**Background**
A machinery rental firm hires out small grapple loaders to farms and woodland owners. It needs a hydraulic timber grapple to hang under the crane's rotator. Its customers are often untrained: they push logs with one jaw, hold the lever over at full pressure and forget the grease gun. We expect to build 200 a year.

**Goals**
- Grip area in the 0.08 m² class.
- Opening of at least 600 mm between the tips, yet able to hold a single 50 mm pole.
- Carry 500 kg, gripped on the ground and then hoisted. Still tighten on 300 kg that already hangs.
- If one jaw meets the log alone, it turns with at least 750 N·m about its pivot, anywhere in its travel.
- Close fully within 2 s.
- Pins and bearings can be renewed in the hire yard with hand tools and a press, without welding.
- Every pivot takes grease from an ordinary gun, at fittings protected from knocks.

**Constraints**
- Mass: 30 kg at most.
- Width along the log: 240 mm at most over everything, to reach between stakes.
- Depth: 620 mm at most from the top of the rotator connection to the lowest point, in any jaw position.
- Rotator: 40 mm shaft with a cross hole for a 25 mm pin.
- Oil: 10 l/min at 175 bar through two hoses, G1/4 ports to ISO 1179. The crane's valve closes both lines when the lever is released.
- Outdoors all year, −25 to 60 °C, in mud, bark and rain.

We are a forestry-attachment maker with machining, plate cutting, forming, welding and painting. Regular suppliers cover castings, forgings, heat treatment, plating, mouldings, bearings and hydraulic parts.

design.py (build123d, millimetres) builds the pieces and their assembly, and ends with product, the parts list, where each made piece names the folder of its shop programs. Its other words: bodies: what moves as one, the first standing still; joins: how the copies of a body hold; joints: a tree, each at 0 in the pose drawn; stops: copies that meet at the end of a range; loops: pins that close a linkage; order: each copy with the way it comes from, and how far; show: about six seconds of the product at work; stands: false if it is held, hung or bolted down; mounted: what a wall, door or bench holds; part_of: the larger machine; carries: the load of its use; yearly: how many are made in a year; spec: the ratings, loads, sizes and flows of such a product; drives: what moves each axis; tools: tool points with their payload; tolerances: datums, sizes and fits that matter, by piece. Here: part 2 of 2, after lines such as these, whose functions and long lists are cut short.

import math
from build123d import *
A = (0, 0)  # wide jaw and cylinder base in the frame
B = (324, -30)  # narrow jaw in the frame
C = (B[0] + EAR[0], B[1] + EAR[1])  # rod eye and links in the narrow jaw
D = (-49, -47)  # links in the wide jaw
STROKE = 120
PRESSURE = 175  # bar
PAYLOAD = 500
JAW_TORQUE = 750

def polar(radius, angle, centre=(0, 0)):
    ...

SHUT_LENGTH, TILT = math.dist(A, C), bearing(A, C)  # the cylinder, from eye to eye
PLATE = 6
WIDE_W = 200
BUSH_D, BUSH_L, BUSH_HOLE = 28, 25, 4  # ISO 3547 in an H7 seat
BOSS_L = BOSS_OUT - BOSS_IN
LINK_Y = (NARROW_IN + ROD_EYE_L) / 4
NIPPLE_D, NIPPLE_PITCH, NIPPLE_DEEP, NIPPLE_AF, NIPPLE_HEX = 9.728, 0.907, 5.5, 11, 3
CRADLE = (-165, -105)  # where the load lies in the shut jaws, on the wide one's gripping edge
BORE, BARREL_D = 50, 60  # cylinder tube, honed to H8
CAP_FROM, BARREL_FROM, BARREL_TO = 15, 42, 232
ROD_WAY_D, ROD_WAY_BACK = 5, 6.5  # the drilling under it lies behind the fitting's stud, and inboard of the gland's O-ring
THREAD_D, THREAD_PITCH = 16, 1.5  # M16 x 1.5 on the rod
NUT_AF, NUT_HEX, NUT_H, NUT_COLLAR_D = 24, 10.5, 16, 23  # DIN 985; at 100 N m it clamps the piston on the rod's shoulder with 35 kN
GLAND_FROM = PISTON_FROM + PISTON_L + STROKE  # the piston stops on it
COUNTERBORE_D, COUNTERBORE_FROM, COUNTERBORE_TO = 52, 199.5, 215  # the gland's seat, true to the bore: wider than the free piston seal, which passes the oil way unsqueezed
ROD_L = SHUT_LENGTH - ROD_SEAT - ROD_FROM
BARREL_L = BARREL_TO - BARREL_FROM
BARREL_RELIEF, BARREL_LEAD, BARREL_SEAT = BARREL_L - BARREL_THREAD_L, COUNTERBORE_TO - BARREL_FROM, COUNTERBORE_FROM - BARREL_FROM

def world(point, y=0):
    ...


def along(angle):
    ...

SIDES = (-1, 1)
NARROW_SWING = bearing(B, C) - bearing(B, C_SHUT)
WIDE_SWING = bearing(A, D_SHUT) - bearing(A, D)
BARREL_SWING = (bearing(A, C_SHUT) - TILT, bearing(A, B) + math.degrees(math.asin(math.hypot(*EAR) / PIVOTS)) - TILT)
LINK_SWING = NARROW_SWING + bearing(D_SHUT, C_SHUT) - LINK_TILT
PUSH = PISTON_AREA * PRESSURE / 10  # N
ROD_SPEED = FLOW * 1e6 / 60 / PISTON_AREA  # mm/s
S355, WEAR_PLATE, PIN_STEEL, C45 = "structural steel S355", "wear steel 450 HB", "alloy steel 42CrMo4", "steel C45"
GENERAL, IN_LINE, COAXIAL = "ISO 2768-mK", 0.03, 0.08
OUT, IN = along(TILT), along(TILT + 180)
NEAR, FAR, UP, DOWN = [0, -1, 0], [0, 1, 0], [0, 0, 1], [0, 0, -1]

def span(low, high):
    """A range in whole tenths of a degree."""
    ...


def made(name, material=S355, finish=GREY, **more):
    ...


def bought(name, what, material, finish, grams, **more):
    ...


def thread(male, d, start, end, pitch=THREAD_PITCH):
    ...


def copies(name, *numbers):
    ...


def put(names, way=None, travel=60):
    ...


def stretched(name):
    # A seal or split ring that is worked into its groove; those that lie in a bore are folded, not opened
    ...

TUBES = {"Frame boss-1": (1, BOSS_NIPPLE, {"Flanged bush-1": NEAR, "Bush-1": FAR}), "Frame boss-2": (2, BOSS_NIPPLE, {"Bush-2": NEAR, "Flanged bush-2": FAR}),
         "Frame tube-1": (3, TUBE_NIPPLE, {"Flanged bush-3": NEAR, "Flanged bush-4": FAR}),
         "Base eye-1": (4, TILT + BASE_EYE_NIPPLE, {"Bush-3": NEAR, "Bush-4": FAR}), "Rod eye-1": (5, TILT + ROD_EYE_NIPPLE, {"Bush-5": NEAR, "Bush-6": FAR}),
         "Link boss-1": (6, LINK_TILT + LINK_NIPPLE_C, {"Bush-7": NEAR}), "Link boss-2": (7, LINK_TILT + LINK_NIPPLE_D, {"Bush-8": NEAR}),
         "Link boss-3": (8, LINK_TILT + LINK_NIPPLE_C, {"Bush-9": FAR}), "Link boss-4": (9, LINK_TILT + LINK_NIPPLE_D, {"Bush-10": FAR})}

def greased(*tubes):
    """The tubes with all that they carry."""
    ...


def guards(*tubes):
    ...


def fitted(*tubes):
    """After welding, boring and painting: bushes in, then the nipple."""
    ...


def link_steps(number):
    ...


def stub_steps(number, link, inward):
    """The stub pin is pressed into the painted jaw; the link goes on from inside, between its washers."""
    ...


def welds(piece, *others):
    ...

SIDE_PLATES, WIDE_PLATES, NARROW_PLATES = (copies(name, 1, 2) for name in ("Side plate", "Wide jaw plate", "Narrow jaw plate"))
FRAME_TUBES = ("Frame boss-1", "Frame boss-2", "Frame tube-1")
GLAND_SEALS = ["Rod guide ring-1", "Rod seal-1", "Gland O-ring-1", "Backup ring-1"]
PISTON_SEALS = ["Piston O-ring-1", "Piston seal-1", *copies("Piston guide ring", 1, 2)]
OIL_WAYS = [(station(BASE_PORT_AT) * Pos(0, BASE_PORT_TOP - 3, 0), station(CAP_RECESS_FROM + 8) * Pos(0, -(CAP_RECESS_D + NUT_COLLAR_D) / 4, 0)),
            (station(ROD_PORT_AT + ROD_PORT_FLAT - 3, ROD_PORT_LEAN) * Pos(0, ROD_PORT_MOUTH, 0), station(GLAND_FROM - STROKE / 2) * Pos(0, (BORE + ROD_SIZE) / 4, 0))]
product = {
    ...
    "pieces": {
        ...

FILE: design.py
        **made("Piston", C45, "steel"),
        "Thread-locked screw": {"bought": "ISO10642 M10x25"},
        **bought("Piston nut", "nylon-insert lock nut DIN 985 M16 x 1.5, class 8", "zinc steel", "zinc steel", 34, threads=thread(False, THREAD_D, 0, NUT_H)),
        **bought("Bush", "wrapped bronze bush 25 x 28 x 25 with grease hole, ISO 3547", "phosphor bronze", "bronze", 27),
        **bought("Flanged bush", "flanged wrapped bronze bush 25 x 28 x 21.5, flange 35, with grease hole, ISO 3547", "phosphor bronze", "bronze", 28),
        **bought("Grease nipple", "grease nipple R1/8, DIN 71412 A, straight", "zinc steel", "zinc steel", 6, threads=thread(True, NIPPLE_D, -NIPPLE_DEEP, 0, NIPPLE_PITCH)),
        **bought("Thrust washer", "shim ring 25 x 35 x 1, steel, DIN 988", "steel", "steel", 3.7),
        **bought("Circlip", "shaft circlip DIN 471 25 x 1.2, groove 23.9 x 1.3", "spring steel", "blackened spring steel", 1.8, flexible=True),
        **bought("Rod seal", "hydraulic rod seal 25 x 33 x 5, polyurethane u-cup, 400 bar", "polyurethane rubber 93 shore a", "blue", 1.8),
        **bought("Wiper", "hydraulic rod wiper 25 x 35 x 5/8, press-in", "rubber NBR", "black rubber", 4),
        **bought("Piston seal", "compact piston seal 50 x 38 x 12, double acting, 400 bar", "rubber NBR", "black rubber", 11),
        **bought("Piston guide ring", "split piston guide ring 50 x 45 x 4", "acetal (POM)", "black plastic", 2, flexible=True),
        **bought("Rod guide ring", "split rod guide ring 25 x 30 x 4", "acetal (POM)", "black plastic", 1.2, flexible=True),
        **bought("Backup ring", "split backup ring 47.2 x 52 x 1.3", "PTFE", "white plastic", 1),
        "Gland O-ring": {"bought": "ORING 46x3", "material": "rubber NBR"},
        "Piston O-ring": {"bought": "ORING 24.6x2", "material": "rubber NBR"},
    },
    "bodies": {
        "frame": [*SIDE_PLATES],
        "wide jaw": [*WIDE_PLATES, "Wide jaw brace-1", "Wide jaw tip-1", *copies("Stub pin", 1, 2), *copies("Jaw doubler", 1, 2), "Pin stop-1", "Long pin-1",
                     "Pin keeper-1", "Thread-locked screw-1", *copies("Thrust washer", 1, 2, 3, 4), *copies("Circlip", 1, 2)],
        "narrow jaw": [*NARROW_PLATES, "Narrow jaw brace-1", "Narrow jaw tip-1", *copies("Pin stop", 2, 3), *copies("Short pin", 1, 2),
                       *copies("Pin keeper", 2, 3), *copies("Thread-locked screw", 2, 3)],
        "barrel": ["Cylinder barrel-1", "Base cap-1", "Base port-1", "Rod port-1", "Gland-1", "Wiper-1", *GLAND_SEALS, *greased("Base eye-1")],
        "rod": ["Piston rod-1", "Piston-1", "Piston nut-1", *PISTON_SEALS, *greased("Rod eye-1")],
        "near link": ["Link plate-1", *greased("Link boss-1", "Link boss-2")],
        "far link": ["Link plate-2", *greased("Link boss-3", "Link boss-4")],
    },
    "joins": [  # all welds are MAG, those of the cylinder oil tight; their beads aren't drawn
        *[join for plate in SIDE_PLATES for join in welds(plate, "Top plate-1", "Belly plate-1", "Nose plate-1", "Frame tube-1")],
        *[join for plate in WIDE_PLATES for join in welds(plate, "Wide jaw brace-1", "Wide jaw tip-1")],
        *[join for plate in NARROW_PLATES for join in welds(plate, "Narrow jaw brace-1", "Narrow jaw tip-1")],
        *[join for k in (1, 2) for join in (*welds(f"Side plate-{k}", f"Frame boss-{k}"), *welds(f"Wide jaw plate-{k}", f"Jaw doubler-{k}"),
                                            *welds(f"Link plate-{k}", *copies("Link boss", 2 * k - 1, 2 * k)))],
        *welds("Top plate-1", "Rotator socket-1"), *welds("Wide jaw plate-1", "Pin stop-1"), *welds("Narrow jaw plate-1", "Pin stop-2", "Pin stop-3"),
        *welds("Base cap-1", "Base eye-1", "Base port-1", "Cylinder barrel-1"), *welds("Cylinder barrel-1", "Rod port-1"), *welds("Piston rod-1", "Rod eye-1"),
        *[[tube, f"Nipple guard-{number}", "weld"] for tube, (number, *_) in TUBES.items()],
        *[[bush, tube, "press"] for tube, (*_, bushes) in TUBES.items() for bush in bushes],
        *[[f"Stub pin-{k}", f"{plate}-{k}", "press"] for k in (1, 2) for plate in ("Wide jaw plate", "Jaw doubler")],
        ["Wiper-1", "Gland-1", "press"],
        # Anaerobic thread lock of medium strength
        ["Gland-1", "Cylinder barrel-1", "glue"], *[[f"Thread-locked screw-{k}", pin, "glue"] for k, pin in enumerate(("Long pin-1", "Short pin-1", "Short pin-2"), 1)],
        *[[f"Circlip-{k}", pin, "snap"] for k, pin in enumerate(("Stub pin-1", "Stub pin-2", "Rotator pin-1", "Rotator pin-1"), 1)],
    ],
    "joints": [
        {"name": "barrel swing", "type": "hinge", "on": "frame", "moves": "barrel", "at": world(A), "axis": NEAR, "range": span(*BARREL_SWING)},
        {"name": "stroke", "type": "slide", "on": "barrel", "moves": "rod", "at": world(polar(GLAND_FROM, TILT)), "axis": OUT, "range": [0, STROKE]},
        {"name": "wide jaw", "type": "hinge", "on": "frame", "moves": "wide jaw", "at": world(A), "axis": NEAR, "range": span(0, WIDE_SWING)},
        {"name": "narrow jaw", "type": "hinge", "on": "frame", "moves": "narrow jaw", "at": world(B), "axis": FAR, "range": span(0, NARROW_SWING)},
        *[{"name": link, "type": "hinge", "on": "narrow jaw", "moves": link, "at": world(C, side * LINK_Y), "axis": NEAR, "range": span(0, LINK_SWING)}
          for link, side in zip(("near link", "far link"), SIDES)],
    ],
    "loops": [
        {"between": ["rod", "narrow jaw"], "at": world(C), "axis": FAR},
        *[{"between": [link, "wide jaw"], "at": world(D, side * LINK_Y), "axis": FAR} for link, side in zip(("near link", "far link"), SIDES)],
    ],
    "stops": [{"joint": "stroke", "at": 0, "between": ["Piston-1", "Base cap-1"]}, {"joint": "stroke", "at": STROKE, "between": ["Piston-1", "Gland-1"]}],
    # No electrics. Oil comes from the crane's valve through the rotator: the base port closes the jaws, the rod port opens them, and trapped oil holds the grip
    "drives": [{"joint": "stroke", "by": ["Cylinder barrel-1", "Piston rod-1"], "rated": round(PUSH), "peak": round(PUSH), "speed": round(ROD_SPEED)}],
    # Both jaws share the load, which slides up their edges as they cross; here all of it lies at one place on the wide jaw
    "tools": [{"on": "Wide jaw plate-1", "at": world(CRADLE, (PLATE - WIDE_W) / 2), "payload_kg": PAYLOAD}],
    "order": [  # each weldment is bored and painted before its bushes and pins go in, which has no step here
        {"group": "top", "steps": [put("Top plate-1"), put("Rotator socket-1", UP)]},
        put("Side plate-1"), put("Frame tube-1", FAR), put("@top", FAR), put("Belly plate-1", FAR), put("Side plate-2", FAR), put("Nose plate-1", along(180)),
        put("Frame boss-1", NEAR), put("Frame boss-2", FAR), *guards(*FRAME_TUBES), *fitted(*FRAME_TUBES),
        {"group": "gland", "steps": [put("Gland-1"), *map(stretched, GLAND_SEALS), put("Wiper-1", OUT, 20)]},
        {"group": "piston", "steps": [put("Piston-1"), *map(stretched, PISTON_SEALS)]},
        {"group": "rod", "steps": [put("Rod eye-1"), put("Piston rod-1", IN), *guards("Rod eye-1"), *fitted("Rod eye-1"),
                                   put("@gland", IN, ROD_L), put("@piston", IN), put("Piston nut-1", IN, 30)]},
        {"group": "cap", "steps": [put("Base cap-1"), put("Base port-1", along(TILT + 90), 30), put("Base eye-1", IN), *guards("Base eye-1")]},
        # Cap and barrel are joined once their ports are tapped and both are washed
        {"group": "cylinder", "steps": [put("Cylinder barrel-1"), put("Rod port-1", along(TILT + 90), 30), put("@cap", IN), *fitted("Base eye-1"), put("@rod", OUT, BARREL_TO)]},
        put("@cylinder", OUT, 400),
        {"group": "near link", "steps": link_steps(1)},
        {"group": "far link", "steps": link_steps(2)},
        *[{"group": f"wide side {k}", "steps": [put(f"Wide jaw plate-{k}"), put(f"Jaw doubler-{k}", inward)]} for k, inward in ((1, FAR), (2, NEAR))],
        {"group": "wide jaw", "steps": [put("@wide side 1"), put("Wide jaw brace-1", FAR), put("Wide jaw tip-1", FAR), put("@wide side 2", FAR), put("Pin stop-1", NEAR),
                                        *stub_steps(1, "near link", FAR), *stub_steps(2, "far link", NEAR)]},
        put("@wide jaw", DOWN, 250), put("Long pin-1", NEAR, 220), put("Pin keeper-1", FAR, 20), put("Thread-locked screw-1", FAR, 30),
        {"group": "narrow jaw", "steps": [put("Narrow jaw plate-1"), put("Narrow jaw brace-1", FAR), put("Narrow jaw tip-1", FAR), put("Narrow jaw plate-2", FAR),
                                          put(copies("Pin stop", 2, 3), NEAR)]},
        put("@narrow jaw", along(0), 150), put(copies("Short pin", 1, 2), NEAR, 200),
        put(copies("Pin keeper", 2, 3), FAR, 20), put(copies("Thread-locked screw", 2, 3), FAR, 30),
        put("Rotator pin-1", along(0), 90), put("Circlip-3", along(180), 15), put("Circlip-4", along(0), 15),
    ],
    "show": [{"move": {"stroke": STROKE / 2}, "seconds": 1.2}, {"move": {"stroke": STROKE}, "seconds": 1.3}, {"move": {"stroke": STROKE}, "seconds": 0.5},
             {"move": {"stroke": 0}, "seconds": 1.5}, {"move": {"stroke": 0.6 * STROKE}, "seconds": 1.5}],
    "carries": [{"on": ["Wide jaw plate-1", "Wide jaw plate-2", "Narrow jaw plate-1", "Narrow jaw plate-2"], "newtons": round(9.81 * PAYLOAD)}],
    "tolerances": {  # seats that share a pin are bored from one fixture datum after welding, and their position counts from that
        **{name: {"general": GENERAL, "features": [{"at": [0, 0, z], "d": BUSH_D, "size": "H7", "position": IN_LINE, "ra": 1.6}]}
           for name, z in (("Frame boss", BOSS_L / 2), ("Frame tube", 0), ("Link boss", 0))},
        **{name: {"general": GENERAL, "features": [{"at": [0, 0, 0], "d": BUSH_D, "size": "H7", "ra": 1.6}]} for name in ("Base eye", "Rod eye")},
        "Cylinder barrel": {"general": GENERAL, "features": [{"at": [0, 0, BARREL_L / 2], "d": BORE, "size": "H8", "position": COAXIAL, "ra": 0.4},
                                                             {"at": [0, 0, (BARREL_SEAT + BARREL_LEAD) / 2], "d": COUNTERBORE_D, "size": "H8", "ra": 0.8}]},
        "together": [["Wide jaw plate", "Jaw doubler"]],
    },
    "spec": {
        "grams": 26000,
        "use": "outdoor", "celsius": [-25, 60],
        "mates": [["Base port-1", "G1/4"], ["Rod port-1", "G1/4"]],
        "flows": [{"of": "hydraulic oil", "bar": PRESSURE, "bore": ROD_WAY_D - 1, "in": list(mouth.position), "out": list(room.position)} for mouth, room in OIL_WAYS],
        "loads": [{"in": "Cylinder barrel-1", "bar": PRESSURE}],
        "work": [{"drive": "stroke", "by": "fluid", "out": "narrow jaw", "travel": round(NARROW_SWING), "newtons": JAW_TORQUE * 1000, "rated": round(PUSH)}],
    },
}
